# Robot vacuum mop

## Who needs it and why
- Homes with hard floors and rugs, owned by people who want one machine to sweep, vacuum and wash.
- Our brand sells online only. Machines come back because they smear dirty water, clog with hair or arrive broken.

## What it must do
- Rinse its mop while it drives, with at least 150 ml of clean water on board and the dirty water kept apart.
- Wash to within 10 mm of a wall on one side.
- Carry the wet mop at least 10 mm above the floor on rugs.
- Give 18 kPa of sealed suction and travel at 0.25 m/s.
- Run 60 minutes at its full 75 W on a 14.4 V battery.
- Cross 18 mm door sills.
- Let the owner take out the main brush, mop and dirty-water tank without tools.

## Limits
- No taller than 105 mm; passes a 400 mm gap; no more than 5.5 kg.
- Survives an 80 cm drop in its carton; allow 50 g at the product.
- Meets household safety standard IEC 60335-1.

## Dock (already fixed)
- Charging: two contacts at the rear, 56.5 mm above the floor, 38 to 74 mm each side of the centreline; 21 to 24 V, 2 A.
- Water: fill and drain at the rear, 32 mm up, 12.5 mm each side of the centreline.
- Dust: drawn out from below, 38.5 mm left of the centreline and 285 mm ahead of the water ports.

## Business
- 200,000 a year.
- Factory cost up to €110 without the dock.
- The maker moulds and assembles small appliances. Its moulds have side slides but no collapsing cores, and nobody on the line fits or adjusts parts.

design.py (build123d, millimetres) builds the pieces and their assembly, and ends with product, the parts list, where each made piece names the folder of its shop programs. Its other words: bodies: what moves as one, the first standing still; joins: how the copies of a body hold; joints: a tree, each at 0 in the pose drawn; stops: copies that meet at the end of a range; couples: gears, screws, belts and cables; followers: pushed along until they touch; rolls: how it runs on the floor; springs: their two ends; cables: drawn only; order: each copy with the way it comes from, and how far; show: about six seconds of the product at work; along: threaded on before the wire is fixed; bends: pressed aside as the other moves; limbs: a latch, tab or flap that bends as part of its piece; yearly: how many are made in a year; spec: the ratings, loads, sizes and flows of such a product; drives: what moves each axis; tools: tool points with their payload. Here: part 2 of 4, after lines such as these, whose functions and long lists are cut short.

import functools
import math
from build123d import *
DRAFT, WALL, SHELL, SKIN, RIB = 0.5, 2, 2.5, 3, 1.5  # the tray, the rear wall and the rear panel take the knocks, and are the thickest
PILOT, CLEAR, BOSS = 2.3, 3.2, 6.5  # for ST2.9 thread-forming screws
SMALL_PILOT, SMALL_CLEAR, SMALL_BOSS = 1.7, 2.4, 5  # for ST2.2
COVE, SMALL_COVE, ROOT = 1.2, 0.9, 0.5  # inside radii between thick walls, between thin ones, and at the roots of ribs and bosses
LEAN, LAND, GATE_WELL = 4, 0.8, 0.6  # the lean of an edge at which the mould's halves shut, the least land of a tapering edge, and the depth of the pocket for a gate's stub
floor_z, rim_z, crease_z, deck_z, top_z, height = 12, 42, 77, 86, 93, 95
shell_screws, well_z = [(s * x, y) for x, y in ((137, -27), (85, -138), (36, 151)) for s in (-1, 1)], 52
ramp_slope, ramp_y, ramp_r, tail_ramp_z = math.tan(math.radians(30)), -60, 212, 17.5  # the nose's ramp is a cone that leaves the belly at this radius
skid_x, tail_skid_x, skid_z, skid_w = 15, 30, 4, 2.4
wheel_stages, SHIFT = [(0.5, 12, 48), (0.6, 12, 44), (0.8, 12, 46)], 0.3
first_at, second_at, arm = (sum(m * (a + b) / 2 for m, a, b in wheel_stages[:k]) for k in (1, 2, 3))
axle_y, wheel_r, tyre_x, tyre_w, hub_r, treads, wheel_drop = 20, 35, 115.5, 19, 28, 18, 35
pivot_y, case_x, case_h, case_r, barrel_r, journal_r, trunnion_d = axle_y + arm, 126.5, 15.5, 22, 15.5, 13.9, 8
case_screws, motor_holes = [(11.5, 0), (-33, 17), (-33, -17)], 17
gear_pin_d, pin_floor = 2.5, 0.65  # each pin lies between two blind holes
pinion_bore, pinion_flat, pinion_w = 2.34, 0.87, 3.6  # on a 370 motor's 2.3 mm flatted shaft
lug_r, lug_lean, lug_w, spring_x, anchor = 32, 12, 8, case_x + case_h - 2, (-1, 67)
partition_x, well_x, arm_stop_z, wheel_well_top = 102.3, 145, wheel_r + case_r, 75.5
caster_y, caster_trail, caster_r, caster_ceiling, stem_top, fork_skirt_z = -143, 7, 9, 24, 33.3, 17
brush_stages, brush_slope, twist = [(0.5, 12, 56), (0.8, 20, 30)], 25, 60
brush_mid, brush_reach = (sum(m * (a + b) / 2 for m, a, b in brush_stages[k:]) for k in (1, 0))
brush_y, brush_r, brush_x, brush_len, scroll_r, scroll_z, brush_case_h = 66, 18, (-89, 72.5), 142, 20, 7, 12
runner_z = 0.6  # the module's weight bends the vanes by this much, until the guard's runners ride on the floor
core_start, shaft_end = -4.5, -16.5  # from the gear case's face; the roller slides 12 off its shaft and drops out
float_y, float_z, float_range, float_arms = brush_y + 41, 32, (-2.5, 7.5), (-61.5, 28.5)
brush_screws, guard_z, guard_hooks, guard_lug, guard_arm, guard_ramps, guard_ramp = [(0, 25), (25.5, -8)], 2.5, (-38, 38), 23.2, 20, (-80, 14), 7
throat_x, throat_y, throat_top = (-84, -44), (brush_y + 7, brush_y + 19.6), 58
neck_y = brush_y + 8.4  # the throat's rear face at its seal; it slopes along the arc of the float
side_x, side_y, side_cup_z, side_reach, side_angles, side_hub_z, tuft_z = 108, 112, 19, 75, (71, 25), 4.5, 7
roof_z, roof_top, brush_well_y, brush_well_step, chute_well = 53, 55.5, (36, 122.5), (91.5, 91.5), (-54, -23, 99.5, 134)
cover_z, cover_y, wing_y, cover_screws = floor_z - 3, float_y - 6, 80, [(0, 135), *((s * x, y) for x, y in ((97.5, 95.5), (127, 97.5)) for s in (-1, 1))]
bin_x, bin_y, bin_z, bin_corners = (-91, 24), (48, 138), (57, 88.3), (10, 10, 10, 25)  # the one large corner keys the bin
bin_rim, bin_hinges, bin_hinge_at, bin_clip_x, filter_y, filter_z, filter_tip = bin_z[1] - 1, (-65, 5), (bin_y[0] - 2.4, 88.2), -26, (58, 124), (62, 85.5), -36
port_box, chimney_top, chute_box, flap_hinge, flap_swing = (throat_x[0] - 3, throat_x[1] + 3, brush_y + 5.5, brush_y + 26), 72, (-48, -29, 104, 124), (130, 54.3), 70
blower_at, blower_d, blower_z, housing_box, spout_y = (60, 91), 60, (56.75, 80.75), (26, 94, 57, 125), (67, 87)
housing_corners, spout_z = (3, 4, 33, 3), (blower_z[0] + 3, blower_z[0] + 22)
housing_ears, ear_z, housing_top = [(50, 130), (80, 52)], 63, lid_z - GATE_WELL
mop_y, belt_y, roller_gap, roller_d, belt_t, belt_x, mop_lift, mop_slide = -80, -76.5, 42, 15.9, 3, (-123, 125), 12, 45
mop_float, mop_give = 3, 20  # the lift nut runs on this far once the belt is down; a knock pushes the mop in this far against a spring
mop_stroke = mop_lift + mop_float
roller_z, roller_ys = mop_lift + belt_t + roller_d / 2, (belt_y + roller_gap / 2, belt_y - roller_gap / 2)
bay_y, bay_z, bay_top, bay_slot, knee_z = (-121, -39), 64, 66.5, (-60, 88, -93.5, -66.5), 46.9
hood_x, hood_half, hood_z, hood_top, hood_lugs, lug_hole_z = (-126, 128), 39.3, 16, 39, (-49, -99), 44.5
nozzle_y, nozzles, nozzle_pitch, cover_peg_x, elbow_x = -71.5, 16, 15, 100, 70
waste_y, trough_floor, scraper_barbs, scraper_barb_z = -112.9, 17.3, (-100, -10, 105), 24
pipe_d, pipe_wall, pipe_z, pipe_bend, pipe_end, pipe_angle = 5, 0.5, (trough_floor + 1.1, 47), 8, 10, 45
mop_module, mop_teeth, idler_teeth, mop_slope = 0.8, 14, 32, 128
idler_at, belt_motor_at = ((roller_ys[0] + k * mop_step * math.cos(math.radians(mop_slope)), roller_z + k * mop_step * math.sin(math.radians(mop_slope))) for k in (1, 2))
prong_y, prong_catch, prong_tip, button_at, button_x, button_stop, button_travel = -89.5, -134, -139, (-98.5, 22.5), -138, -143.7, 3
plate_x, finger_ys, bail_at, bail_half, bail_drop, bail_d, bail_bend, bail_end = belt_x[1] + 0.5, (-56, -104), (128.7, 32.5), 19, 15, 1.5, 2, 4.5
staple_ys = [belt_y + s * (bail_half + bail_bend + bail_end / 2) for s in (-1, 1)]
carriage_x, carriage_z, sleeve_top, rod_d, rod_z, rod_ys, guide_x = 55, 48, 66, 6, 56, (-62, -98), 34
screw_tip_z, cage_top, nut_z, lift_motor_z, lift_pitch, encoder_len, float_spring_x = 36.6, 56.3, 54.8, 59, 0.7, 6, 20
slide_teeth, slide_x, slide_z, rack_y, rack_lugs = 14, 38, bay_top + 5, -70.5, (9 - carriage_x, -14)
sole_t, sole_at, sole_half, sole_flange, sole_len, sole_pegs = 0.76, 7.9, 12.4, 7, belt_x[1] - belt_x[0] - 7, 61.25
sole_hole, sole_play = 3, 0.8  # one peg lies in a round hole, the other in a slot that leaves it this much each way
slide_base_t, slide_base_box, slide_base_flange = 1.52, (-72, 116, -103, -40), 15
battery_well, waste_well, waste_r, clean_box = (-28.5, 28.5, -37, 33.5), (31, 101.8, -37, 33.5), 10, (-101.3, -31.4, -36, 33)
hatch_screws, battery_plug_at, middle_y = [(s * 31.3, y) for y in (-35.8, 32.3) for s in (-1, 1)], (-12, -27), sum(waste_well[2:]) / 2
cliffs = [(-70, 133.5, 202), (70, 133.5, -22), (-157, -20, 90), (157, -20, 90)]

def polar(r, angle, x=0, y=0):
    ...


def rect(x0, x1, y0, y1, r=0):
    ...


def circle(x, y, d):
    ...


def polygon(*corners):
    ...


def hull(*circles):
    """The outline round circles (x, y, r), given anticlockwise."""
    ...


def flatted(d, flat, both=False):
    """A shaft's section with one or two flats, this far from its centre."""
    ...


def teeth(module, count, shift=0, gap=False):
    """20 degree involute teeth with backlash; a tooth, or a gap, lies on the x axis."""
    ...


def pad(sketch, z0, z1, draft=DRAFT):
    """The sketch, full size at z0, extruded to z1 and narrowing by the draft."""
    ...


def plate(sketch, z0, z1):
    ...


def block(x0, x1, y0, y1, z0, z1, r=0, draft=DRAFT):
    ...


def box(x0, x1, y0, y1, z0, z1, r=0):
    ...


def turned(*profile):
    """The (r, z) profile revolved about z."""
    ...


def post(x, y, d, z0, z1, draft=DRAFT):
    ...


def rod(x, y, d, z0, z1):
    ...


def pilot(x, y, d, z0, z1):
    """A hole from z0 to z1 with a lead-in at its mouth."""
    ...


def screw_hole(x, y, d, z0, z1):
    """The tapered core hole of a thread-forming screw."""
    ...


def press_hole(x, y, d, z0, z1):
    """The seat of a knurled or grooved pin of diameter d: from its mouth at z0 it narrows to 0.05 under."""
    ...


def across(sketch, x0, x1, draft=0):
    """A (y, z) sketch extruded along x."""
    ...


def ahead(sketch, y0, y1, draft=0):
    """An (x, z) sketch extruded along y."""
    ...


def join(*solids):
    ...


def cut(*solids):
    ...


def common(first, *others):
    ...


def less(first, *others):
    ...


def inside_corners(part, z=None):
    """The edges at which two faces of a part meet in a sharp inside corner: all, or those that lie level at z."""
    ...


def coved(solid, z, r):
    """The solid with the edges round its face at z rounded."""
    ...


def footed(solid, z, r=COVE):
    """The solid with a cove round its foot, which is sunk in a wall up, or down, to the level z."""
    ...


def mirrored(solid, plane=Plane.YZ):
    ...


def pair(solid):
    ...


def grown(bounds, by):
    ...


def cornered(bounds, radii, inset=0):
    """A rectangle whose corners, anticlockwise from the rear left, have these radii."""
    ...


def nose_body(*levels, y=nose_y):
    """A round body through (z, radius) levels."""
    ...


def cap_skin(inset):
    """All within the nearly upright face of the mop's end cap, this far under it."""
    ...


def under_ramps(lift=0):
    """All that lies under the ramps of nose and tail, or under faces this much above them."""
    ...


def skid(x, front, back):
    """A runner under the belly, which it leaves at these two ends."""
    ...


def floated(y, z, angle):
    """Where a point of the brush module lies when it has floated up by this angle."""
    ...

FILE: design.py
def make_bottom_cover():
    rest_y, rest_z = floated(float_y - 12, brush_r, float_range[0])
    with BuildPart() as p:
        wing = polygon((brush_well_step[0] - 1, cover_y + 1), (brush_well_step[0] - 1, wing_y), (200, wing_y), (200, cover_y + 1))
        join(*(common(nose_body((cover_z, 162.5), (floor_z, 165)), part) for part in (box(-200, 200, cover_y, 200, cover_z, floor_z), *pair(plate(wing, cover_z, floor_z)))),
             *pair(box(partition_x - 4, case_x - 1, pivot_y - 9, wing_y + 3, cover_z, floor_z, 1)), *pair(box(well_x - 0.3, well_x + 5, pivot_y - 5, wing_y + 1, cover_z, floor_z, 1)),
             *pair(box(case_x - 3, well_x + 1, pivot_y - 1, wing_y + 3, cover_z, floor_z, 1)), box(float_arms[0] - 5, float_arms[0] + 5, rest_y - 2.4, cover_y + 3, cover_z, floor_z, 1),
             box(float_arms[0], chute_well[1] + SHELL, chute_well[2] - SHELL, cover_y + 3, cover_z, floor_z, 1))
        # Saddles under the arms' journals and the brush's pivots, and the brush's rest
        join(*pair(less(block(partition_x - 0.1, partition_x + 2.1, pivot_y - 8, pivot_y + 8, floor_z - 1, wheel_r - 10), across(circle(pivot_y, wheel_r, 2 * journal_r + 0.3), 90, 110))),
             *pair(less(block(well_x + 0.1, well_x + 3.5, pivot_y - 4, pivot_y + 4, floor_z - 1, wheel_r - 2), across(circle(pivot_y, wheel_r, trunnion_d + 0.3), 140, 155))),
             *(less(block(x + s * 1.9, x + s * 4.5, float_y - 2.6, float_y + 2.6, floor_z - 1, float_z - 1.5), across(circle(float_y, float_z, 5.3), -80, 80)) for x, s in zip(float_arms, (-1, 1))),
             block(float_arms[0] - 3, float_arms[0] + 3, rest_y - 1.5, rest_y + 0.9, floor_z - 1, rest_z - 0.07))
        # The nose's ramp runs on down two skids, to below the side brushes' hubs
        join(*pair(skid(skid_x, ramp_y + ramp_r + 1, cover_y + 0.5)))
        cut(under_ramps()[0])
        add(rod(0, ramp_y, 2 * (ramp_r - LAND / ramp_slope), 0, rim_z), mode=Mode.INTERSECT)  # the ramp ends in a land, not in a feather edge
        cut(*pair(plate(hull((side_x, side_y, 14.5), (*polar(30, 43, side_x, side_y), 14.5)), cover_z - 1, floor_z + 1)), box(*grown(chute_well, -1), cover_z - 1, floor_z + 1, 3),
            *(rod(x, y, 9, cover_z - 1, floor_z + 1) for x, y in shell_screws[4:]), *pair(Pos(*cliffs[1][:2]) * Rot(0, 0, cliffs[1][2]) * box(-8, 8, -3.5, 12, cover_z - 1, floor_z + 1, 2)),
            *(Pos(x, y, cover_z) * countersink(CLEAR, 5.7, floor_z - cover_z) for x, y in cover_screws))
    return p.part


def make_battery_hatch():
    """Its right edge is also the ledge of the waste tank's clip, with a scoop for the finger."""
    (left, back), (right, front) = hatch_screws[0], hatch_screws[3]
    with BuildPart() as p:
        join(block(left - 3.3, right + 3.3, back - 3.1, front + 3.3, floor_z, cover_z, 3, 3))
        cut(box(*waste_well, cover_z - 1, floor_z + 1, waste_r), *(Pos(x, y, cover_z) * countersink(SMALL_CLEAR, 4, floor_z - cover_z) for x, y in hatch_screws),
            ahead(polygon((waste_well[0] - 12, cover_z - 0.4), (waste_well[0] + 1, cover_z - 0.4), (waste_well[0] + 1, floor_z - 0.6)), middle_y - 5.5, middle_y + 5.5))
    return p.part


def countersink(d, head, through):
    return turned((0, -1), (head / 2, -1), (head / 2, 0), (d / 2, (head - d) / 2), (d / 2, through + 1), (0, through + 1))


# Wheel arm: z runs outward from the motor's face, the origin lies on the pivot
def arm_outline(inset=0):
    return hull((0, 0, barrel_r - inset), (-arm, 0, case_r - inset))


def motor_face(x, y):
    """Holes for the face of a 370 motor: its boss and two M3 screws 17 apart."""
    return [rod(x, y + v, d, -1, WALL + 1) for v, d in ((0, 6.6), (-motor_holes / 2, CLEAR), (motor_holes / 2, CLEAR))]


def bearing_seat(x, y, top):
    """Seat of a bonded 6800 bearing, 19 by 5, with a lead-in at top and a lip behind it."""
    return Pos(x, y, top) * turned((0, 0), (9.9, 0), (9.58, -0.4), (9.53, -5), (8, -5), (8, -7), (0, -7))


def bearing_journal(top):
    """Press seat in a 6800 bearing's 10 mm bore, with a lead-in at its lower end."""
    return Pos(0, 0, top) * turned((0, 1), (5.04, 1), (5.04, -2.8), (4.97, -5), (0, -5))


def make_right_gear_case():
    lug = polar(lug_r, 90 - lug_lean)
    with BuildPart() as p:
        join(pad(arm_outline(), case_h, 0, 0.8), pad(hull((0, 0, lug_w / 2), (*lug, lug_w / 2)), case_h, case_h - 4),
             turned((0, 1), (barrel_r - 0.3, 1), (barrel_r - 0.56, -21.5), (journal_r, -21.5), (journal_r - 0.05, -25.5), (0, -25.5)), post(-arm, 0, 22, 1, -0.5))
        join(common(footed(post(0, 0, 2 * barrel_r - 0.6, 1, -3, 0.66), 0, WALL / 2), pad(arm_outline(), case_h, -WALL, 0.8)))
        cut(coved(pad(arm_outline(WALL), case_h + 1, WALL, 0.8), WALL, WALL / 2), post(0, 0, 25.2, -26, 0), rod(*lug, 3, 0, case_h + 1))
        join(post(-arm, 0, 23, 1, 6), post(-first_at, 0, 5.5, 1, 2.6), post(-second_at, 0, 5.5, 1, 6.3))
        fillet(inside_corners(p.part, WALL), ROOT)
        join(*(common(post(x, y, 5.4, 1, case_h), pad(arm_outline(0.2), case_h, 0, 0.8)) for x, y in case_screws))
        cut(*motor_face(0, 0), bearing_seat(-arm, 0, 6), *(pilot(-x, 0, gear_pin_d - 0.02, z, pin_floor) for x, z in ((first_at, 2.6), (second_at, 6.3))),
            *(screw_hole(x, y, SMALL_PILOT, case_h, WALL + 2) for x, y in case_screws))
    return p.part


def make_left_gear_case():
    return mirrored(make_right_gear_case())


def make_gear_case_lid():
    with BuildPart() as p:
        join(plate(arm_outline(0.05), 0, WALL))
        chamfer(p.edges().group_by(Axis.Z)[-1], 1)
        join(post(0, 0, trunnion_d, 1, 6.4), post(-first_at, 0, 5.5, 1, -5.2))
        cut(post(0, 0, 4, -1, 4.4), rod(-arm, 0, 8.3, -1, 3), post(-first_at, 0, gear_pin_d + 0.2, -5.3, 1.35), pilot(-second_at, 0, gear_pin_d + 0.1, 0, 1.35),
            *(Pos(x, y, WALL) * Rot(180, 0, 0) * countersink(SMALL_CLEAR, 4, WALL) for x, y in case_screws))
    return p.part


def make_motor_pinion():
    with BuildPart() as p:
        join(plate(teeth(*wheel_stages[0][:2], SHIFT), 0, pinion_w))
        cut(plate(flatted(pinion_bore, pinion_flat), -1, 5))
    return p.part


def cluster(wheel, pinion, wheel_w, length, shift):
    """A wheel and the next stage's pinion in one, running on a steel pin."""
    with BuildPart() as p:
        join(plate(teeth(wheel[0], wheel[2], -SHIFT, gap=True), 0, wheel_w), plate(teeth(pinion[0], pinion[1], shift), wheel_w, length))
        cut(pilot(0, 0, gear_pin_d + 0.15, 0, length + 1))
    return p.part


def make_first_gear():
    return cluster(wheel_stages[0], wheel_stages[1], 3, 7.2, SHIFT)


def make_second_gear():
    return cluster(wheel_stages[1], wheel_stages[2], 3.5, 8.7, SHIFT)


def drive_flats(z0, z1, grow=0):
    """The twice flatted end of an output shaft, or its socket."""
    return common(post(0, 0, 9.9 + grow, z0, z1, 0.7), block(-6, 6, -4 - grow / 2, 4 + grow / 2, z0, z1, draft=0.7))


def gate_slot(floor):
    """A slot across the floor of a socket, for the stub of the gate on the shaft's end."""
    return common(box(-6, 6, -1.6, 1.6, floor + 1, floor - GATE_WELL), rod(0, 0, 9.5, floor + 1, floor - 1))


def make_output_gear():
    module, _, count = wheel_stages[2]
    with BuildPart() as p:
        join(plate(teeth(module, count, -SHIFT, gap=True), 10.5, 15.1), post(0, 0, 12.4, 11, 6), bearing_journal(6), drive_flats(1, -14.3))
        cut(less(rod(0, 0, 30, 12.8, 16), rod(0, 0, 11, 12, 17)))
        join(rod(0, 0, 8, 15, case_h + WALL - 0.2))
        cut(post(0, 0, 5, 18, -4), screw_hole(0, 0, PILOT, -14.3, 0))
    return p.part


def ridge_roots(part):
    """The two edges at the foot of the ridge that keys the tyre to the hub."""
    return part.edges().filter_by(GeomType.CIRCLE).filter_by(lambda edge: abs(edge.radius - hub_r) < 0.01)


def make_wheel_hub():
    w, at = tyre_w / 2, case_x - tyre_x
    with BuildPart() as p:
        join(turned((0, -w + 3.5), (5, -w + 3.5), (5.1, -w), (hub_r - 0.15, -w), (hub_r, -1), (hub_r + 1.2, -1), (hub_r + 1.2, 1), (hub_r, 1), (hub_r - 0.15, w),
                    (hub_r - 1.9, w), (hub_r - 2.1, -w + WALL), (7.1, -w + WALL), (6.9, at - 0.5), (6.2, at - 0.5), (6.2, at + 1), (0, at + 1)))
        fillet(ridge_roots(p.part), ROOT)
        join(*(Rot(0, 0, a) * block(6.5, hub_r - 1.5, -0.75, 0.75, -w + 1, w - 4) for a in range(30, 360, 60)))
        fillet(inside_corners(p.part).filter_by_position(Axis.Z, -w, w), SMALL_COVE)
        cut(drive_flats(at + 1, at - 14.3, 0.1), rod(0, 0, CLEAR, -w, 0), gate_slot(at - 14.3))
    return p.part


def make_tyre():
    w = tyre_w / 2
    with BuildPart() as p:
        join(turned((hub_r - 0.15, -w), (wheel_r - 1.2, -w), (wheel_r - 0.15, -w + 1.2), (wheel_r, 0), (wheel_r - 0.15, w - 1.2), (wheel_r - 1.2, w), (hub_r - 0.15, w),
                    (hub_r, 1), (hub_r + 1.2, 1), (hub_r + 1.2, -1), (hub_r, -1)))
        fillet(ridge_roots(p.part), ROOT)
        cut(*(Rot(0, 0, (k + 0.25 * s) * 360 / treads) * block(wheel_r - 2, wheel_r + 2, -2.2, 2.2, s * (w + 1), s * 0.8, draft=1) for k in range(treads) for s in (-1, 1)))
    return p.part


def make_caster_fork():
    top = caster_ceiling
    with BuildPart() as p:
        join(turned((0, stem_top), (3.42, stem_top), (3.52, top), (6, top), (6, top - 0.8), (17, top - 0.8), (18.3, top - 2), (18.5, fork_skirt_z), (16.7, fork_skirt_z), (16.4, top - 3), (0, top - 3)))
        fillet(inside_corners(p.part, top - 3), SMALL_COVE)
        cheek = across(hull((-caster_trail, caster_r, 3.8), (10, top - 2, 3), (-11, top - 2, 3)), 0, 20)
        join(*pair(common(cheek, block(7.3, 10, -20, 20, top - 2, 4), rod(0, 0, 35, 0, top))))
        cut(across(circle(-caster_trail, caster_r, 2.98), -12, 12), screw_hole(0, 0, PILOT, stem_top, top - 4))
        # The axle snaps in from below, so the roller pulls out to be cleared of hair
        cut(across(polygon(*((-caster_trail + s * half, z) for s in (-1, 1) for half, z in ((1.7, 4), (1.2, caster_r - 1.5), (1.2, caster_r))[::-s])), -12, 12))
    return p.part


def make_caster_roller():
    with BuildPart() as p:
        with BuildSketch(Plane.XZ):
            with BuildLine():
                ThreePointArc((caster_r - 1.6, -6.5), (caster_r, 0), (caster_r - 1.6, 6.5))
                Polyline((caster_r - 1.6, 6.5), (6, 6.5), (5.9, 1), (3.3, 1), (3.2, 7), (1.6, 7), (1.6, -7), (3.2, -7), (3.3, -1), (5.9, -1), (6, -6.5), (caster_r - 1.6, -6.5))
            make_face()
        revolve(axis=Axis.Z)
    return p.part


# Main brush
def scroll(r, low):
    """The housing's section about the roller: round above, with draft below."""
    with BuildSketch() as s:
        add(hull((0, 0, r), (0, -40, r + 0.4)))
        add(rect(-40, 40, low - brush_r, 40), mode=Mode.INTERSECT)
    return s.sketch


def behind_neck(wall):
    y, z = neck_y + wall, roof_top + 0.5
    return across(polygon((y - 6, z - 9), (y + 2, z + 3), (y - 6, z + 3)), -100, 0)


def make_brush_housing():
    on_axis, (left, right) = Pos(0, brush_y, brush_r), brush_x
    with BuildPart() as p:
        join(common(on_axis * across(scroll(scroll_r + WALL, scroll_z), left - 1, right), block(left, 200, 0, 150, scroll_z, 60)),
             less(block(*grown((*throat_x, *throat_y), 1.8), brush_r + 2, throat_top, 3), behind_neck(0)))
        fillet(inside_corners(p.part), ROOT)
        # Lugs for the guard's barbs; the cheeks of the rear ones stop it sideways
        join(*(block(x - 6, x + 6, brush_y - guard_lug, brush_y + guard_lug, scroll_z, scroll_z + 5) for x in guard_hooks),
             *(block(x + u - 0.8, x + u + 0.8, brush_y - guard_lug - 1.5, brush_y - scroll_r - 1, scroll_z, scroll_z + 5) for x in guard_hooks for u in (-5, 5)))
        profile = polygon((brush_y + 15, scroll_z), (brush_y + 23, scroll_z), (brush_y + 25, brush_r), (float_y - 9, brush_r), (float_y + 4, float_z - 3), (float_y + 4, float_z + 2), (float_y + 2, float_z + 4), (brush_y + 11, float_z + 4))
        for x, s in zip(float_arms, (-1, 1)):
            join(common(across(profile, x - 3, x + 3), block(x - 1.6, x + 1.6, brush_y, float_y + 3.9, scroll_z, 50)), across(circle(float_y, float_z, 5), x, x + s * 5.5))
        for u, v in brush_screws:
            y, z = brush_y + u, brush_r + v
            join(common(block(right - 10, right + 1, y - 3 - (u > 0) * 3, y + 3, max(z - 6, scroll_z), z + 3), box(0, right, 0, 150, 0, 60)))
        cut(common(on_axis * across(scroll(scroll_r, 0), left, right + 1), block(left + WALL, 200, 0, 150, 0, 60)))
        fillet(inside_corners(p.part).filter_by_position(Axis.X, left + 1, left + WALL + 0.6), SMALL_COVE)
        cut(less(block(*throat_x, *throat_y, brush_r - 2, throat_top + 1, 1.5), behind_neck(2.1)),
            *(Plane.YZ * screw_hole(brush_y + u, brush_r + v, PILOT, right, right - 8.8) for u, v in brush_screws))
    return p.part


def guard_barb(x, side):
    """A square barb over a lug of the housing, with its lead-in above."""
    y, catch = brush_y + side * (guard_lug + 0.1), scroll_z + 5.05
    section = polygon((y + side, catch), (y + side, catch + 2.3), (y + side * 0.2, catch + 2.3), (y - side * 0.69, catch + 0.5), (y - side * 0.7, catch))
    return common(across(section, x - 6, x + 6), block(x - 3.9, x + 3.9, 0, 150, catch, 20))


def make_brush_guard():
    """It hooks on at the rear; the two front barbs stand on spring arms, and let go when their tabs are pushed forward."""
    (left, right), low, top = brush_x, guard_z, scroll_z + 7.35
    back, front, toe = brush_y - guard_lug - 0.1, brush_y + guard_lug + 0.1, brush_y + 20
    with BuildPart() as p:
        join(block(left, right - 0.3, brush_y - 22.2, brush_y + 22.2, scroll_z, low, 2, draft=20))
        # Ribs ramp it over a sill, and two runners carry it on the floor
        ramp = polygon((toe, low), (toe + guard_ramp / ramp_slope, low + guard_ramp), (front + 0.1, low + guard_ramp), (front, scroll_z), (toe, scroll_z))
        heel = 14 + (low - runner_z) / ramp_slope
        runner = polygon((brush_y + 14, runner_z), (brush_y + heel, low), (brush_y - heel, low), (brush_y - 14, runner_z))
        join(*(common(across(ramp, x - 2, x + 2), block(x - 1, x + 1, 0, 150, low + guard_ramp, 0)) for x in (*guard_ramps, *(x + guard_arm for x in guard_hooks))),
             *(common(across(runner, x - 2, x + 2), block(x - 0.8, x + 0.8, 0, 150, low, 0)) for x in (left + 3.5, right - 2.9)))
        cut(block(left + WALL, right - 2.3, brush_y - 20, brush_y + 20, scroll_z + 0.01, low + 1.8, 1.5, draft=20), box(left + 6, right - 3.8, brush_y - 13.5, brush_y + 13.5, 0, scroll_z, 1.5),
            across(circle(brush_y, brush_r, 23.6), right - 3, right))
        for x in guard_hooks:
            join(block(x - 4, x + 4, back - 1.6, back, scroll_z, top), block(x - 6, x + 6, back - 1.6, back, scroll_z, low),
                 *(block(x + u - 0.9, x + u + 0.9, back - 1.6, back + 3.2, scroll_z, low) for u in (-6, 6)), guard_barb(x, -1))
            spring_arm = polygon((x + guard_arm + 0.9, front), (x + guard_arm + 0.9, front + 1.5), (x - 4.5, front + 1.5), (x - 4.5, front + 5.6), (x - 16, front + 5.6), (x - 16, front + 4.1), (x - 6, front + 4.1), (x - 6, front))
            join(pad(spring_arm, scroll_z, top), guard_barb(x, 1))
    return p.part


def make_guard_lip():
    """It wipes the floor behind the roller."""
    y = brush_y - 17
    with BuildPart() as p:
        join(box(brush_x[0] + 6, brush_x[1] - 5, y - 3, y + 3, guard_z - 0.9, guard_z), block(brush_x[0] + 6, brush_x[1] - 5, y - 0.55, y + 0.55, guard_z - 0.9, 0.3, draft=3))
    return p.part


def brush_outline(inset=0):
    return hull((0, 0, 15.2 - inset), (*brush_screws[1], 4.4 - inset), (*polar(brush_reach, brush_slope), 14.2 - inset), (*brush_screws[0], 4.4 - inset))


def make_brush_gear_case():
    with BuildPart() as p:
        join(pad(brush_outline(), 0, brush_case_h, 0.8), plate(scroll(scroll_r + WALL, scroll_z), 0, WALL), footed(post(0, 0, 23, 1, -4.3), 0, ROOT))
        cut(coved(pad(brush_outline(1.6), brush_case_h + 1, WALL, 0.8), WALL, SMALL_COVE))
        join(*(post(u, v, 6.4, 1, brush_case_h) for u, v in brush_screws), post(*polar(brush_mid, brush_slope), 5.5, 1, 2.6))
        cut(bearing_seat(0, 0, WALL), *(Rot(0, 0, brush_slope) * hole for hole in motor_face(brush_reach, 0)), pilot(*polar(brush_mid, brush_slope), gear_pin_d - 0.02, 2.6, pin_floor),
            *(post(u, v, CLEAR + 0.3, -1, brush_case_h + 1, 0.7) for u, v in brush_screws))
    return p.part


def make_brush_gear_lid():
    """Its boss takes the shaft's second bearing, an MR128 of 12 by 3.5."""
    with BuildPart() as p:
        join(plate(brush_outline(0.1), 0, WALL))
        chamfer(p.edges().group_by(Axis.Z)[-1], 0.6)
        join(post(*polar(brush_mid, brush_slope), 5.5, 1, 3.8), post(0, 0, 15.6, 1, 5))
        cut(pilot(0, 0, 12.05, 0, 3.5), rod(0, 0, 10.8, 3, 3.8), pilot(*polar(brush_mid, brush_slope), gear_pin_d + 0.1, 0, 2.8), *(rod(u, v, CLEAR, -1, 3) for u, v in brush_screws))
    return p.part


def make_brush_cluster_gear():
    with BuildPart() as p:
        join(cluster(*brush_stages, 3, 8.9, 0))
        cut(less(post(0, 0, 10.4, 9, 3), post(0, 0, 6.2, 2, 10)))
    return p.part


def make_brush_gear():
    module, _, count = brush_stages[1]
    with BuildPart() as p:
        join(plate(teeth(module, count, gap=True), 7, 11.6), post(0, 0, 10.9, 8, WALL), bearing_journal(WALL), drive_flats(-3, shaft_end))
        cut(less(rod(0, 0, 18, 9.3, 12), rod(0, 0, 11, 9, 13)))
        join(Pos(0, 0, brush_case_h) * turned((0, -1), (4.75, -1), (4.75, 0), (4.04, 0), (4.03, 2.8), (3.8, 3.4), (0, 3.4)))
        cut(post(0, 0, 5, 16, shaft_end + 5), rod(0, 0, 6.1, shaft_end - 1, shaft_end + 3))
    return p.part


core_end = core_start - brush_len


def core_r(z):
    return 13.8 + (z - core_start) * 0.04


def make_brush_core():
    with BuildPart() as p:
        join(turned((core_r(core_start), core_start), (core_r(core_end), core_end), (0, core_end), (0, core_end + WALL), (core_r(core_end + WALL) - WALL, core_end + WALL), (core_r(core_start) - WALL, core_start)))
    return p.part


def make_brush_hub():
    inside, top = lambda z: core_r(z) - WALL - 0.03, core_start
    with BuildPart() as p:
        join(turned((0, top), (inside(top), top), (inside(-16), -16), (inside(-16) - 1.5, -16), (inside(top) - 2.2, top - WALL), (6.9, top - WALL), (6.7, shaft_end - 5), (0, shaft_end - 5)))
        cut(drive_flats(-3, shaft_end, 0.03), rod(0, 0, 6.1, shaft_end - 3, shaft_end + 1), gate_slot(shaft_end))
    return p.part


def make_brush_vanes():
    start, end = core_start - 1, core_end + 1
    with BuildPart() as p:
        stations = [start + k * (end - start) / 12 for k in range(13)]
        join(turned((core_r(start), start), *((core_r(z) + 1.5 + 0.3 * (k % 2), z) for k, z in enumerate(stations)), (core_r(end), end)))  # a rippled sleeve sheds hair
        root = lambda z: core_r(z) + 0.7
        vane = Solid.make_loft([(Rot(0, 0, twist * k / 6) * Pos(0, 0, z) * rect(root(z), brush_r - 0.01, -0.7, 0.7)).wire() for k in range(7) for z in [start - 1 + k * (end - start + 2) / 6]])
        join(*(Rot(0, 0, 45 - twist / 2 + a) * vane for a in range(0, 360, 90)))
    return p.part


def make_side_brush_hub():
    """Its underside is coned like the nose's ramp."""
    low, rise = side_hub_z, side_hub_z + 4.5 * ramp_slope
    with BuildPart() as p:
        join(turned((0, low), (8.5, low), (13, rise), (12.85, 15), (11.35, 15), (11.2, rise + 1), (8, low + WALL), (4, low + WALL), (3.85, 16), (0, 16)), block(3, 11.9, -2.8, 2.8, low + WALL, tuft_z + 2.8))
        cut(pad(flatted(4.26, 1.63), 16.1, 7), across(circle(0, tuft_z, 3.1), 5, 14), Pos(0, 0, low) * countersink(2.3, 4, 3))
    return p.part


# Air
seal_t, gasket_t, collar_t, pad_t, battery_pad_t, lid_seal_t, flap_seal_t = 2.4, 3.5, 2, 1.5, 1.5, 1.5, 1.2  # as cut; fitted they are 1.5, 2.4, 2, 1.25, 1, 1 and 1
seal_box, chimney_box = (port_box[0] - 6, port_box[1] + 6, port_box[2] - 3.5, port_box[3] + 6), (throat_x[0] - 1, throat_x[1] + 1, neck_y + 0.4, throat_y[1] + 1)
chute_seal_box, flap_box, inlet_flap_box = grown(chute_well, 3.5), grown(chute_box, 2.5), (port_box[0] - 1.3, port_box[1] + 1.6, port_box[2] - 2.8, port_box[3] + 1.6)
seal_outline = [(seal_box[0], seal_box[2]), (seal_box[1], seal_box[2]), (seal_box[1], chute_seal_box[2]), (chute_seal_box[1], chute_seal_box[2]), (chute_seal_box[1], chute_seal_box[3]),
                (chute_seal_box[0], chute_seal_box[3]), (chute_seal_box[0], seal_box[3]), (seal_box[0], seal_box[3])]
gasket_box, gasket_hole = (filter_y[0] - 1, filter_y[1] + 1, bin_z[0] + 2.2, bin_z[1] + 1.5), (filter_y[0] + 4, filter_y[1] - 4, filter_z[0] + 6, filter_z[1] - 1.5)
collar_box, collar_hole = (spout_y[0] - 5, spout_y[1] + 5, roof_top + 1.5, blower_z[1] + 1.5), grown((*spout_y, *spout_z), -0.4)
muffler_box, battery_pad_box, pad_hole_d = (0, 26, 0, 20), (-20, 20, -15, 25), 30
flap_x, flap_z, hinge_pin_d, knuckle_r, clip_z, lid_seal_w, inlet_flap_t = sum(chute_box[:2]) / 2, bin_z[0] - 2.5, 2, 2.1, 80, 3.5, 0.5
filter_slant = (filter_tip, filter_z[1] - 7.5), (bin_x[1] - 4, filter_z[0])


def bin_plan(inset=0):
    return cornered((*bin_x, *bin_y), bin_corners, inset)


def filter_window(x0, x1):
    return across(rect(*filter_y, *filter_z, 1), x0, x1)


def knuckle(x0, x1, at, root, foot=knuckle_r - 0.4):
    """A hinge's lug round a pin at (y, z), drafted away from it, with its foot at the point root."""
    (y, z), (v, w) = at, root
    body = across(hull((y, z, knuckle_r), (v, w, foot)), x0 - 1, x1 + 1)
    return common(body, unit([block(x0, x1, y - 20, y + 20, z, z + way) for way in (-8, 8)]))


def make_bin():
    low, (back, front) = bin_z[0], bin_y
    with BuildPart() as p:
        join(pad(bin_plan(), bin_rim, low))
        # Lugs for the lid's hinge and the emptying flap, and the rib that the lid's clip grips
        join(*(common(knuckle(x - 3.7, x + 3.7, bin_hinge_at, (back + 0.2, bin_hinge_at[1] - 0.3)), unit([box(-200, 200, 0, back - 0.1, 0, top_z), box(-200, 200, 0, back + 1, 0, bin_rim)])) for x in bin_hinges),
             *(knuckle(x, x + 2.8, flap_hinge, (flap_hinge[0], low), knuckle_r + 0.05) for x in (flap_x - 13, flap_x + 10.2)),
             block(bin_clip_x - 3.5, bin_clip_x + 3.5, front - 1, front + 1.1, bin_rim, clip_z + 0.05))
        cut(pad(bin_plan(1.8), bin_rim + 0.01, low + 1.8))
        # The inlet's chimney, and the two ribs that the filter slides up
        join(block(bin_x[0] + 0.6, port_box[1] + 1.9, port_box[2] - 3, port_box[3] + 1.9, low + 1, chimney_top, 1))
        fillet(inside_corners(p.part).filter_by_position(Axis.Z, low + 1, chimney_top + 1), SMALL_COVE)
        wedge = ahead(polygon((filter_slant[0][0], low + 1), (bin_x[1] - 1, low + 1), (bin_x[1] - 1, filter_z[0]), *filter_slant[::-1]), *bin_y)
        join(*(common(wedge, block(-4, bin_x[1], y - 0.8, y + 0.8, low + 1, bin_rim)) for y in (filter_y[0] + 1.5, filter_y[1] - 1.5)))
        fillet(inside_corners(p.part, low + 1.8), ROOT)
        # The slant under the filter leads the bin past the gasket
        cut(block(*port_box, low - 1, bin_rim, 2), box(*chute_box, low - 1, low + 3, 3), filter_window(bin_x[1] - 3, bin_x[1] + 1),
            ahead(polygon((bin_x[1] - 2.2, low - 0.5), (bin_x[1] + 1, low - 0.5), (bin_x[1] + 1, low + 3.5)), *bin_y),
            across(circle(*bin_hinge_at, hinge_pin_d + 0.15), *bin_x), across(circle(*flap_hinge, hinge_pin_d - 0.04), *bin_x))
    return p.part


def clip_sides():
    return block(bin_clip_x - 5.5, bin_clip_x + 5.5, 100, 200, bin_z[1], 70, draft=LEAN)


def barb_window():
    return block(bin_clip_x - 3, bin_clip_x + 3, bin_y[1] + 0.25, bin_y[1] + 1.25, clip_z, top_z, draft=-LEAN)

def make_bin_lid():
    grips, (low, top), y = [(-70, -40, 54, 67), (-70, -40, 98, 115)], (bin_z[1], bin_z[1] + WALL), bin_y[1] + 1.2
    with BuildPart() as p:
        join(plate(bin_plan(), low, top), *(coved(block(*grown(g, 1.6), low + 1, low - 7, 6.6, 3), low - 7, SMALL_COVE + 1.6) for g in grips))
        fillet(inside_corners(p.part), SMALL_COVE)
        join(*(common(knuckle(x + u, x + u + 4, bin_hinge_at, (bin_y[0] - 1.9, low + 0.3)), box(-200, 200, 0, 200, 0, top)) for x in bin_hinges for u in (-7.9, 3.9)),
             *(box(x + u, x + u + 4, bin_hinge_at[0], bin_y[0] + 3, low, top) for x in bin_hinges for u in (-7.9, 3.9)))
        # The clip's barb is square; a finger pulls its flared end forward
        clip = polygon((y - 0.05, low), (y + 0.03, clip_z), (y + 0.06, clip_z - 2.3), (y + 1.8, clip_z - 4.3), (y + 2.7, clip_z - 3.5), (y + 1.3, clip_z - 1.9), (y + 1.2, low))
        barb_section = polygon((y + 0.5, clip_z), (y - 0.9, clip_z), (y - 0.89, clip_z - 0.5), (y + 0.06, clip_z - 2.3), (y + 0.5, clip_z - 2.3))
        join(box(bin_clip_x - 5.5, bin_clip_x + 5.5, y - 3, y + 1.2, low, top), *(common(across(section, -200, 200), within) for section, within in ((clip, clip_sides()), (barb_section, block(bin_clip_x - 3, bin_clip_x + 3, 100, 200, low, 70)))))
        cut(*(coved(block(*g, top + 1, low - 5.4, 5, 3), low - 5.4, SMALL_COVE) for g in grips), common(barb_window(), box(-200, 200, 0, y + 0.05, 0, top_z)), across(circle(*bin_hinge_at, hinge_pin_d - 0.04), *bin_x))
    return p.part


def make_lid_seal():
    with BuildPart() as p:
        join(plate(bin_plan(0.1), 0, lid_seal_t))
        cut(plate(bin_plan(lid_seal_w), -1, 3))
    return p.part


def make_inlet_flap():
    """Bonded along its rear edge, it lifts in the air stream and keeps the dirt in when the bin is carried."""
    with BuildPart() as p:
        join(box(*inlet_flap_box, 0, inlet_flap_t, 1))
    return p.part


def make_emptying_flap():
    """The robot's suction and a spring hold it shut, and the dock's suction pulls it open."""
    y, z = flap_hinge
    with BuildPart() as p:
        join(box(*flap_box, flap_z, flap_z + 1.5, 3), box(flap_x - 6, flap_x + 6, y - 7, y - 5.5, flap_z - 1.2, flap_z + 1))  # the spring's leg bears on this rib
        u, v = polar(3.4, math.degrees(math.asin((bin_z[0] - z) / 3.4)) - flap_swing, y, z)
        tail = polygon((y, z - 1.9), (u - 0.5, v - 0.8), (u, v), (y, z + 1.5))  # it meets the bin's floor when the flap is open
        for x in (flap_x - 10, flap_x + 6):
            join(knuckle(x, x + 4, flap_hinge, (y - 4, z)), across(tail, x + 0.1, x + 3.9))
        cut(across(circle(y, z, hinge_pin_d + 0.15), *bin_x))
    return p.part


def make_flap_seal():
    with BuildPart() as p:
        join(box(*flap_box, 0, flap_seal_t, 3))
    return p.part


def make_throat_seal():
    """It seals the bin to the brush's throat and to the dock's chute."""
    with BuildPart() as p:
        with BuildSketch() as outline:
            add(polygon(*seal_outline))
            fillet(outline.vertices(), 2)
        extrude(amount=seal_t)
        cut(box(*chimney_box, -1, 3, 2), box(*chute_well, -1, 3, 2))
    return p.part


def make_filter_gasket():
    with BuildPart() as p:
        join(box(*gasket_box, 0, gasket_t, 2))
        cut(box(*gasket_hole, -1, 4, 2))
    return p.part


def make_blower_pad():
    with BuildPart() as p:
        join(plate(cornered(housing_box, housing_corners), 0, pad_t))
        cut(rod(*blower_at, pad_hole_d, -1, 3))
    return p.part


def make_spout_collar():
    with BuildPart() as p:
        join(box(*collar_box, 0, collar_t, 1))
        cut(box(*collar_hole, -1, 3, 1))
    return p.part


def make_battery_pad():
    with BuildPart() as p:
        join(box(*battery_pad_box, 0, battery_pad_t, 2))
    return p.part


def make_muffler():
    with BuildPart() as p:
        join(box(*muffler_box, 0, 10, 2))
    return p.part


def housing_ear(x, y, r=4):
    return hull((x, y, r), (x, y + math.copysign(6, blower_at[1] - y), r))


def spout_opening():
    return block(housing_box[1] - 2.5, housing_box[1] + 2, spout_y[0] - 0.3, spout_y[1] + 0.3, roof_top - 1, spout_z[1] + 0.1)


def make_blower_housing():
    top = housing_top
    with BuildPart() as p:
        join(pad(cornered(housing_box, housing_corners), blower_z[0], top))
        join(*(plate(housing_ear(x, y), ear_z, ear_z + WALL) for x, y in housing_ears),
             *(block(x - 4, x + 4, y + math.copysign(4.5, blower_at[1] - y), y + math.copysign(6, blower_at[1] - y), ear_z + WALL, blower_z[0], draft=0.8) for x, y in housing_ears))
        cut(coved(pad(cornered(housing_box, housing_corners, WALL), roof_top, top - WALL), top - WALL, ROOT))
        join(*(post(*polar(22, a, *blower_at), 3.5, top - 1, blower_z[1]) for a in (0, 120, 240)),
             *(Pos(*blower_at) * Rot(0, 0, a) * block(blower_d / 2, reach, -0.75, 0.75, top - 1, blower_z[0] + 10) for a, reach in ((45, 33.2), (135, 45), (225, 45), (270, 33))))
        cut(across(rect(*gasket_hole, 2), housing_box[0] - 2, housing_box[0] + 3, DRAFT),
            spout_opening(), *(rod(x, y, CLEAR, ear_z - 1, ear_z + 3) for x, y in housing_ears))
    return p.part


# Mop but for its end cap and tab
def hood_section(inset=0, low=hood_z):
    half = hood_half - inset
    with BuildSketch() as s:
        add(hull((mop_y + half - 8.2 + inset, hood_top - 8, 8 - inset), (mop_y - half + 4.2 - inset, hood_top - 4, 4 - inset), (mop_y - half + 4.9, 0, 5), (mop_y + half - 4.9, 0, 5)))
        add(rect(-200, 0, low, 60), mode=Mode.INTERSECT)
    return s.sketch


def scraper_windows():
    return [ahead(rect(x - 5.2, x + 5.2, scraper_barb_z - 0.05, scraper_barb_z + 3.5), mop_y - hood_half - 1, mop_y - hood_half + 2.5) for x in scraper_barbs]


def make_mop_hood():
    left, right = hood_x
    with BuildPart() as p:
        join(across(hood_section(), left, right), *(common(block(left - 1, left + 10, y - 3, y + 3, hood_top - 2, lug_hole_z + 3), box(left, 0, -200, 0, 0, 60)) for y in hood_lugs))
        cut(across(hood_section(WALL, hood_z - 1), left - 1, right + 1))
        # Gallery for the fresh water, a cup under the lift's screw, and the suction pipe's boss
        join(box(-118, 120, nozzle_y - 3, nozzle_y + 3, hood_top - 4.2, hood_top - 1, 2), box(-5, 5, mop_y - 5, nozzle_y - 2, hood_top - 4.4, hood_top - 1, 1), rod(elbow_x, waste_y, 9, hood_top - 4.5, hood_top - 1))
        join(*(block(x - 0.9, x + 0.9, waste_y + y, waste_y + y + 1.5, hood_top - 1, hood_top - 4.5) for x, y in ((left + 1.2, 5.85), (belt_x[1] - 0.7, 4.7))))  # these keep the scraper against the rear wall
        cut(box(-116.5, 118.5, nozzle_y - 1.5, nozzle_y + 1.5, hood_top - 2.7, hood_top + 1, 1), box(-3.7, 3.7, mop_y - 3.7, mop_y + 3.7, screw_tip_z - 0.7, hood_top + 1))
        cut(*(rod(1 + (k - (nozzles - 1) / 2) * nozzle_pitch, nozzle_y, 1, 30, hood_top - 1) for k in range(nozzles)), rod(elbow_x, waste_y, pipe_d + 0.1, 30, hood_top + 1),
            *pair(rod(cover_peg_x, mop_y, 3.1, 30, hood_top + 1)), *scraper_windows(), *(Plane.YZ * screw_hole(y, lug_hole_z, PILOT, left, left + 8.8) for y in hood_lugs))
    return p.part


def make_gallery_cover():
    """The hood hangs on the lift's nut by the roof of a square cage, and is free to rise off it."""
    top = hood_top + WALL
    with BuildPart() as p:
        join(box(-119, 121, mop_y - 7, nozzle_y + 6, hood_top, top, 2))
        join(*pair(post(guide_x, mop_y, 8.5, top - 1, carriage_z)), block(-5.1, 5.1, mop_y - 5.1, mop_y + 5.1, top - 1, cage_top, 1), *pair(post(cover_peg_x, mop_y, 3, top - 1, hood_top - 1.8)),
             *(block(-guide_x, guide_x, y - 0.65, y + 0.65, top - 1, carriage_z - 0.6) for y in (mop_y - 3.9, mop_y + 3.9)), *pair(post(float_spring_x, mop_y, 4.4, top - 1, top + 4)))
        cut(*pair(press_hole(guide_x, mop_y, guide_d, carriage_z, top)), block(-3.75, 3.75, mop_y - 3.75, mop_y + 3.75, hood_top - 1, nut_z), rod(0, mop_y, 4.6, nut_z - 1, cage_top + 1),
            *pair(rod(float_spring_x, mop_y, 2, top, top + 5)), rod(elbow_x, nozzle_y, 4.1, 30, 45))
    return p.part


def make_scraper():
    """A trough behind the belt. Its blade stands 1.3 deep in the pile as that runs down, and the suction pipe drinks from between two strainers.
    With the cassette out, it is pulled down by its blade to be rinsed."""
    left, right, back, front, z = hood_x[0] + 0.5, belt_x[1], waste_y - 4.1, waste_y + 4.1, scraper_barb_z
    blade = [(front - 0.05, hood_z), (front + 0.1, z - 0.5), (front + 2.4, z + 2.7), (front + 1.8, z + 3.5)]
    wall = [(back + 0.05, z + 6), (back - 0.05, z), (back + 0.05, hood_z)]
    dam = polygon(*blade, (front + 1.6, hood_top - WALL - 0.1), (back + 2, hood_top - WALL - 0.1), (back + 0.1, z + 10), *wall)
    barb_section = polygon((back + 0.5, z), (back - 0.05, z), (back - 0.8, z + 0.4), (back - 0.79, z + 0.9), (back + 0.02, z + 3), (back + 0.5, z + 3))
    with BuildPart() as p:
        ends = unit([block(left, right, -200, 0, z, way) for way in (0, 40)])
        join(common(across(dam, left - 1, right + 1), ends), *(across(barb_section, x - 5, x + 5) for x in scraper_barbs))
        hollow = polygon((front - 1.2, trough_floor), (front - 0.95, z + 0.6), (front + 1.8, z + 3.5), (front + 3, 40), (back - 1, 40), (back - 1, z + 6), (back + 1.15, z + 6), (back + 1.3, trough_floor))
        cut(coved(common(across(hollow, left, right), block(left + 1.2, right - 1.2, -200, 0, 40, trough_floor)), trough_floor, ROOT))
        join(*(block(elbow_x + u - 0.7, elbow_x + u + 0.7, waste_y + v - 0.6, waste_y + v + 0.6, trough_floor - 0.5, z + 1) for u in (-7, 7) for v in (-1.1, 1.15)))
        cut(pad(polygon((right - 9, front + 3), (right + 1, front - 0.2), (right + 1, front + 3)), 40, z - 1))  # a lead-in for the belt
    return p.part


def make_suction_pipe():
    low, high = pipe_z
    with BuildPart() as p:
        with BuildLine() as path:
            FilletPolyline((0, 0, low), (0, 0, high), (pipe_bend + pipe_end, 0, high), radius=pipe_bend)
        with BuildSketch(Plane.XY.offset(low)):
            Circle(pipe_d / 2)
            Circle(pipe_d / 2 - pipe_wall, mode=Mode.SUBTRACT)
        sweep(path=path.line)
    return p.part


def tower(inset=0):
    """The outline round the belt's three gears and the two screws."""
    return hull((roller_ys[0], roller_z, 8.2 - inset), (hood_lugs[0], lug_hole_z, 4.6 - inset), (belt_motor_at[0] + 6, belt_motor_at[1], 11.2 - inset),
                (belt_motor_at[0] - 1.6, belt_motor_at[1], 11.2 - inset), (hood_lugs[1], lug_hole_z, 4.6 - inset), (-78, 28, 5 - inset))


def make_mop_gear_plate():
    face, socket = hood_x[0], lambda w, h: rect(prong_y - w, prong_y + w, roller_z - h, roller_z + h)
    with BuildPart() as p:
        join(across(hood_section(), face, face - WALL), across(tower(), face, face - WALL))
        join(*(Plane.YZ * rod(y, z, d, face - 1, face - 4.4) for y, z, d in ((roller_ys[0], roller_z, 13.4), (*idler_at, 6.5))))
        # The socket that the cassette's prongs catch behind, with a funnel, the pin that guides the release tab, and a tongue that shuts the end cap's slot behind the tab
        join(across(socket(4.7, 4.3), face - 1, prong_catch, DRAFT), Plane.YZ * post(*button_at, 3.1, face - 1, button_x - 3.5),
             common(across(tab_section(), face - 1, button_x - 1, DRAFT), across(rect(-200, 0, hood_z - 1, hood_z + 1.2), face - 1, button_x - 1, DRAFT)))
        cut(across(socket(2.97, 2.67), face + 1, prong_catch - 1, DRAFT), across(socket(4.2, 3.9), face, face - WALL, 33))
        cut(*(across(circle(y, z, d), face + 1, face - 6) for y, z, d in ((roller_ys[0], roller_z, 10.2), (*idler_at, 2.98), (*belt_motor_at, 7.2),
              *((belt_motor_at[0] + s * 7.5, belt_motor_at[1], 2.7) for s in (-1, 1)), *((y, lug_hole_z, CLEAR) for y in hood_lugs))))
    return p.part


def cap_section(inset=0):
    return hull((-49, 38, 3.2 - inset), (-105, 30.2, 11 - inset), (-114, hood_z + 3.4, 3.4 - inset), (-58, hood_z + 12.3, 12.3 - inset))


def tab_section(grow=0, low=hood_z):
    z = button_at[1]
    return hull((-92, z, 4.4 + grow), (-100, z, 4.4 + grow), (-103.2, low + 1.2, 1.2 + grow), (-88.8, low + 1.2, 1.2 + grow))


def make_mop_end_cap():
    face = hood_x[0] - WALL
    with BuildPart() as p:
        join(common(across(cap_section(), face, -180, DRAFT), cap_skin(0)), across(tower(), face, face - 9.6, DRAFT))
        cut(common(across(cap_section(1.8), face + 1, -180, DRAFT), cap_skin(SHELL)), Plane.YZ * coved(pad(tower(1.4), face + 1, face - 7.7), face - 7.7, ROOT))
        join(*(common(across(rect(y - 1.05, y + 1.05, 0, 60), -175, face - 7.3, 0.6), across(cap_section(0.8), face, -180, DRAFT), cap_skin(1.3)) for y in (roller_ys[0], idler_at[0] - 2.8)))
        fillet(inside_corners(p.part).filter_by_position(Axis.X, -200, face - 10), SMALL_COVE)
        join(*(across(circle(y, lug_hole_z, 8), face - 8.6, face, DRAFT) for y in hood_lugs), common(across(tab_section(1.9), -160, button_stop, DRAFT), across(cap_section(0.8), face, -180, DRAFT), cap_skin(1)))
        cut(*(across(circle(y, lug_hole_z, CLEAR + 0.3), face + 1, face - 11, 0.7) for y in hood_lugs), across(tab_section(0.2, floor_z), face, -160, -DRAFT))
        cut(Plane.YZ * post(roller_ys[0], roller_z, 4.5, face - 7.3, face - 7.3 - GATE_WELL, 30))  # this notch clears the stub of the roller gear's gate
    return p.part


def make_release_tab():
    """A push button: its two ramps squeeze the cassette's prongs until their barbs pass the socket, and then push the cassette out."""
    back, (y, z) = button_stop + 1.5, button_at
    with BuildPart() as p:
        join(common(across(tab_section(), back, -160, DRAFT), cap_skin(-0.1)))
        cut(*(common(across(rect(at - 0.85, at + 0.85, hood_z + 1.5, z + 2), back + 1, -160, DRAFT), cap_skin(1.6)) for at in (prong_y - 5.1, prong_y)))
        join(Plane.YZ * post(y, z, 5.8, back, button_x), across(rect(prong_y + 0.9, prong_y + 4.6, roller_z - 2.8, roller_z + 2.8), button_stop, back))
        for s in (-1, 1):
            ramp = polygon((back, prong_y + s * 0.9), (button_x, prong_y + s * 2.8), (button_x, prong_y + s * 4.1), (back, prong_y + s * 4.2))
            join(common(plate(ramp, 0, 40), across(rect(-200, 0, roller_z - 2.7, roller_z + 2.7), back, button_x, DRAFT)))
        cut(Plane.YZ * pilot(y, z, 3.3, button_x, button_x - 3.5 - button_travel))
    return p.part


def make_belt_pinion():
    with BuildPart() as p:
        join(plate(teeth(mop_module, mop_teeth), 0, 4.4))
        cut(plate(flatted(3.94, 1.47), -1, 6))
    return p.part


def make_belt_idler():
    with BuildPart() as p:
        join(plate(teeth(mop_module, idler_teeth, gap=True), 0, 4.4))
        cut(less(rod(0, 0, 19.6, 2.2, 5), rod(0, 0, 7, 2, 6)), pilot(0, 0, 3.15, 0, 5))
    return p.part


def make_roller_gear():
    """The four flats of its socket end in gables, which turn the drive stub into line as it goes in."""
    mouth, half = -5.2, stub_af / 2 + 0.1
    with BuildPart() as p:
        join(plate(teeth(mop_module, mop_teeth), 0, 4.4), post(0, 0, 10, 0, mouth))
        cut(pilot(0, 0, 6.9, mouth, mouth + 3.2), block(-half, half, -half, half, mouth, 3))
        join(*(Rot(0, 0, a) * across(polygon((0, mouth + 0.1), (half, mouth + 3.2), (-half, mouth + 3.2)), half, 4) for a in range(0, 360, 90)))
    return p.part


def make_cassette_frame():
    (left, right), low, high, half = belt_x, roller_z - sole_at + sole_t, roller_z + sole_at - sole_t, sole_half - 2 * sole_t - 0.1
    tip = 7.7 - GATE_WELL  # flats on the cheeks' tips keep the gate's stub off the belt
    cheeks = common(across(hull(*((y, roller_z, 7.7) for y in roller_ys)), left, right), unit([block(left, 200, roller_ys[1] - tip, roller_ys[0] + tip, roller_z, z) for z in (0, 40)]))
    with BuildPart() as p:
        # Cheeks and spine are drafted both ways from the rollers' plane
        join(less(cheeks, *(block(left + 3, right - 3, -130, -30, roller_z, z, draft=-DRAFT) for z in (low - 2, high + 2))),
             *(block(left + 1, right - 1, belt_y - half, belt_y + half, roller_z, z) for z in (low, high)))
        bays = [left + 2.5 + k * (right - left - 3) / 8 for k in range(9)]
        cut(*(coved(block(a + (a == bays[0]), b - WALL - (b == bays[-1]), belt_y - half + WALL, belt_y + half - WALL, high + 1, low + WALL, 1.5), low + WALL, SMALL_COVE) for a, b in zip(bays, bays[1:])))
        for x in (sum(belt_x) / 2 + s * sole_pegs for s in (-1, 1)):
            join(post(x, belt_y, 4.6, low + 1, high), rod(x, belt_y, 2.85, low - sole_t + 0.1, high + sole_t - 0.1))
        join(*(block(right - 9, right - 1, belt_y + s * 5 - 2.4, belt_y + s * 5 + 2.4, low + 1, roller_z + 2.4) for s in (-1, 1)))
        # Two prongs with square barbs lock it in the hood, where its nose meets the gear plate
        join(*(block(hood_x[0], left + 1, belt_y - 1, belt_y + 1, roller_z, roller_z + z) for z in (-3, 3)))
        for s in (-1, 1):
            prong = polygon(*((x, prong_y + s * y) for x, y in ((left + 1, 1.6), (left + 1, 2.8), (prong_catch - 0.1, 2.8), (prong_catch - 0.1, 3.45), (prong_catch - 0.8, 3.45), (prong_tip, 2.25), (prong_tip, 1.6))))
            join(*(plate(prong, roller_z, roller_z + z) for z in (-2.5, 2.5)))
        cut(*(across(circle(y, roller_z, 4.2), x - 4, x + 4) for y in roller_ys for x in belt_x), *(Plane.YZ * screw_hole(belt_y + s * 5, roller_z, SMALL_PILOT, right, right - 7.5) for s in (-1, 1)))
    return p.part


def make_sole_plate():
    """The stainless channel that a run of the belt slides on."""
    with BuildPart() as p:
        section = less(ahead(rect(-sole_half, sole_half, 0, 20, 2 * sole_t), -sole_len / 2, sole_len / 2), ahead(rect(sole_t - sole_half, sole_half - sole_t, sole_t, 20, sole_t), -200, 200))
        join(common(section, box(-20, 20, -200, 200, 0, sole_flange)))
        cut(rod(0, -sole_pegs, sole_hole, -1, 3), plate(hull(*((0, sole_pegs + s * sole_play, sole_hole / 2) for s in (1, -1))), -1, 3))
    return p.part


def staple_windows():
    x, z = bail_at
    return [across(rect(y - 1.25, y + 1.25, z - 0.8, z + 0.8), x + 0.8, plate_x - 1, -LEAN) for y in staple_ys]


def make_cassette_end_plate():
    """Two fingers hang it on the hood's roof, and two staples hold the bail. The belt slides off the cassette's other end."""
    face, end, (x, z) = plate_x + WALL, hood_x[1] + 0.1, bail_at
    finger = polygon((face - 1, z + 1.1), (end + 2, z + 1.2), (end + 2, hood_top + 1.9), (end - 6, hood_top + 1.8), (end - 6, hood_top + 0.9), (end - 4.5, hood_top + 0.15), (end, hood_top + 0.1), (end, hood_top - 2.2), (face - 1, hood_top - 2.2))
    with BuildPart() as p:
        join(across(hood_section(WALL + 0.2), plate_x, face), across(hull(*((belt_y + s * 9, roller_z, 6.5) for s in (1, -1))), face, belt_x[1]))
        join(*(common(ahead(finger, y - 5, y + 5), across(rect(y - 3.5, y + 3.5, 0, 50), end + 2, end - 7, DRAFT)) for y in finger_ys))
        join(*(across(rect(y - 1.2, y + 1.2, z - 2.3, z + 2.3), face - 1, x + 2) for y in staple_ys))
        cut(*staple_windows(), *(across(circle(belt_y + s * 5, roller_z, SMALL_CLEAR), 120, 140) for s in (-1, 1)))
    return p.part


def make_bail():
    """The loop that the cassette is pulled out by."""
    end = bail_half + bail_bend + bail_end
    with BuildPart() as p:
        with BuildLine() as path:
            FilletPolyline((-end, 0), (-bail_half, 0), (-bail_half, -bail_drop), (bail_half, -bail_drop), (bail_half, 0), (end, 0), radius=bail_bend)
        with BuildSketch(Plane.YZ.offset(-end)):
            Circle(bail_d / 2)
        sweep(path=path.line)
    return p.part


# The rollers are thin tubes in rubber sleeves, which grip the wet belt
tube_len, tube_d, tube_wall, plug_x = belt_x[1] - belt_x[0] - 10, 12.7, 1.2, (belt_x[0] + 3.5, belt_x[1] - 3.5)


def make_roller_tube():
    with BuildPart() as p:
        join(rod(0, 0, tube_d, 0, tube_len))
        cut(rod(0, 0, tube_d - 2 * tube_wall, -1, tube_len + 1))
    return p.part


def make_roller_plug():
    r = tube_d / 2 - tube_wall
    with BuildPart() as p:
        join(turned((0, 0), (roller_d / 2 - 0.4, 0), (roller_d / 2 - 0.4, 1.5), (r - 0.03, 1.5), (r - 0.11, 9.5), (r - 0.5, 10), (0, 10)))
        cut(press_hole(0, 0, stub_d, 0, 8.3), post(0, 0, 4.3, 11, 8.3))
    return p.part


stub_d, stub_len, stub_af, stub_head, stub_point, stub_knurl = 4, 14, 4.5, 9.5, 1.2, 9  # knurled this far from the tip


def make_drive_stub():
    corner = stub_af / math.sqrt(2)
    with BuildPart() as p:
        join(common(box(-stub_af / 2, stub_af / 2, -stub_af / 2, stub_af / 2, 0, stub_head), turned((0, 0), (corner + 0.1, 0), (corner + 0.1, stub_head - stub_point - 0.1), (corner - stub_point, stub_head), (0, stub_head))),
             turned((0, 0), (stub_d / 2, 0), (stub_d / 2, 0.3 - stub_len), (stub_d / 2 - 0.3, -stub_len), (0, -stub_len)))
    return p.part


guide_d, guide_len, guide_head, guide_knurl = 4, sleeve_top + mop_stroke - hood_top - WALL, (7, 1.6), 6.5  # knurled this far from the tip


def make_guide_pin():
    with BuildPart() as p:
        join(turned((0, guide_head[1]), (guide_head[0] / 2 - 0.3, guide_head[1]), (guide_head[0] / 2, guide_head[1] - 0.3), (guide_head[0] / 2, 0), (guide_d / 2, 0), (guide_d / 2, 0.3 - guide_len), (guide_d / 2 - 0.3, -guide_len), (0, -guide_len)))
    return p.part


def make_mop_belt():
    with BuildPart() as p:
        with BuildSketch():
            SlotCenterToCenter(roller_gap, roller_d + 2 * belt_t)
            SlotCenterToCenter(roller_gap, roller_d, mode=Mode.SUBTRACT)
        extrude(amount=belt_x[1] - belt_x[0])
    return p.part


def make_carriage():
    with BuildPart() as p:
        join(box(-carriage_x + 0.2, carriage_x - 0.2, rod_ys[1] - 3.5, rod_ys[0] + 3.5, carriage_z, carriage_z + WALL, 2))
        join(*(lug for y in rod_ys for lug in pair(block(carriage_x - 9, carriage_x + 0.05, y - 4.9, y + 4.9, carriage_z, rod_z + 4.9, 1))),
             *pair(post(guide_x, mop_y, 8.4, carriage_z, sleeve_top)), *pair(post(float_spring_x, mop_y, 9.8, carriage_z, sleeve_top - 0.5)),
             block(-9, 9, mop_y - 7.1, mop_y + 7.1, carriage_z, lift_motor_z, 3), block(rack_lugs[1] + mop_give, carriage_x - 8, rack_y + 2.3, rack_y + 4.8, carriage_z, carriage_z + 3.8))  # this rib stops the rack
        cut(*(across(circle(y, rod_z, rod_d + 0.2), -60, 60) for y in rod_ys), *pair(pilot(guide_x, mop_y, guide_d + 0.2, sleeve_top, carriage_z - 1)),
            block(-7.2, 7.2, mop_y - 5.4, mop_y + 5.4, carriage_z - 1, lift_motor_z - 1.2, 1.5), *pair(post(float_spring_x, mop_y, 6.8, carriage_z - 1, sleeve_top - WALL)),
            *(rod(x, mop_y, d, lift_motor_z - 2, lift_motor_z + 1) for x, d in ((0, 4.3), (-4.5, 1.8), (4.5, 1.8))))
    return p.part


def make_rack():
    """It rides on the front rod, and pushes the carriage out through a spring that yields to a knock."""
    pitch, line, low, y = math.pi * mop_module, slide_z - mop_module * slide_teeth / 2 - 0.05, carriage_z + WALL + 0.1, rod_ys[0]
    flank = lambda h: pitch / 4 + 0.04 + h * math.tan(math.radians(20))
    with BuildPart() as p:
        join(block(rack_lugs[0] + 2, slide_x, rack_y - 1.7, rack_y + 1.7, low, rod_z + 4), block(slide_x - mop_slide - 5, slide_x + 5, rack_y - 1.7, rack_y + 1.7, low, line + mop_module))
        for x in (rack_lugs[0], rack_lugs[1] - 8):
            join(block(x, x + 8, y - 4.9, y + 4.9, low, rod_z + 4.9, 1), block(x + 2.7, x + 5.3, rack_y, y - 4, low, rod_z + 4))
        cut(across(circle(y, rod_z, rod_d + 0.2), -60, 60),
            *(ahead(polygon((x - flank(-1), line - 1), (x + flank(-1), line - 1), (x + flank(1.2), line + 1.2), (x - flank(1.2), line + 1.2)), rack_y - 2, rack_y + 2) for x in (slide_x - k * pitch for k in range(-1, 20))))
    return p.part


def make_rod_holder():
    top = bay_z - slide_base_t
    with BuildPart() as p:
        join(post(0, 0, 6.8, rod_z, top), post(0, 0, 6.8, rod_z, rod_z - 4.2), across(circle(0, rod_z, rod_d + 3.6), 2.2, 10))
        cut(screw_hole(0, 0, PILOT, top, rod_z - 5), Plane.YZ * pilot(0, rod_z, rod_d - 0.04, 10, 4))
    return p.part
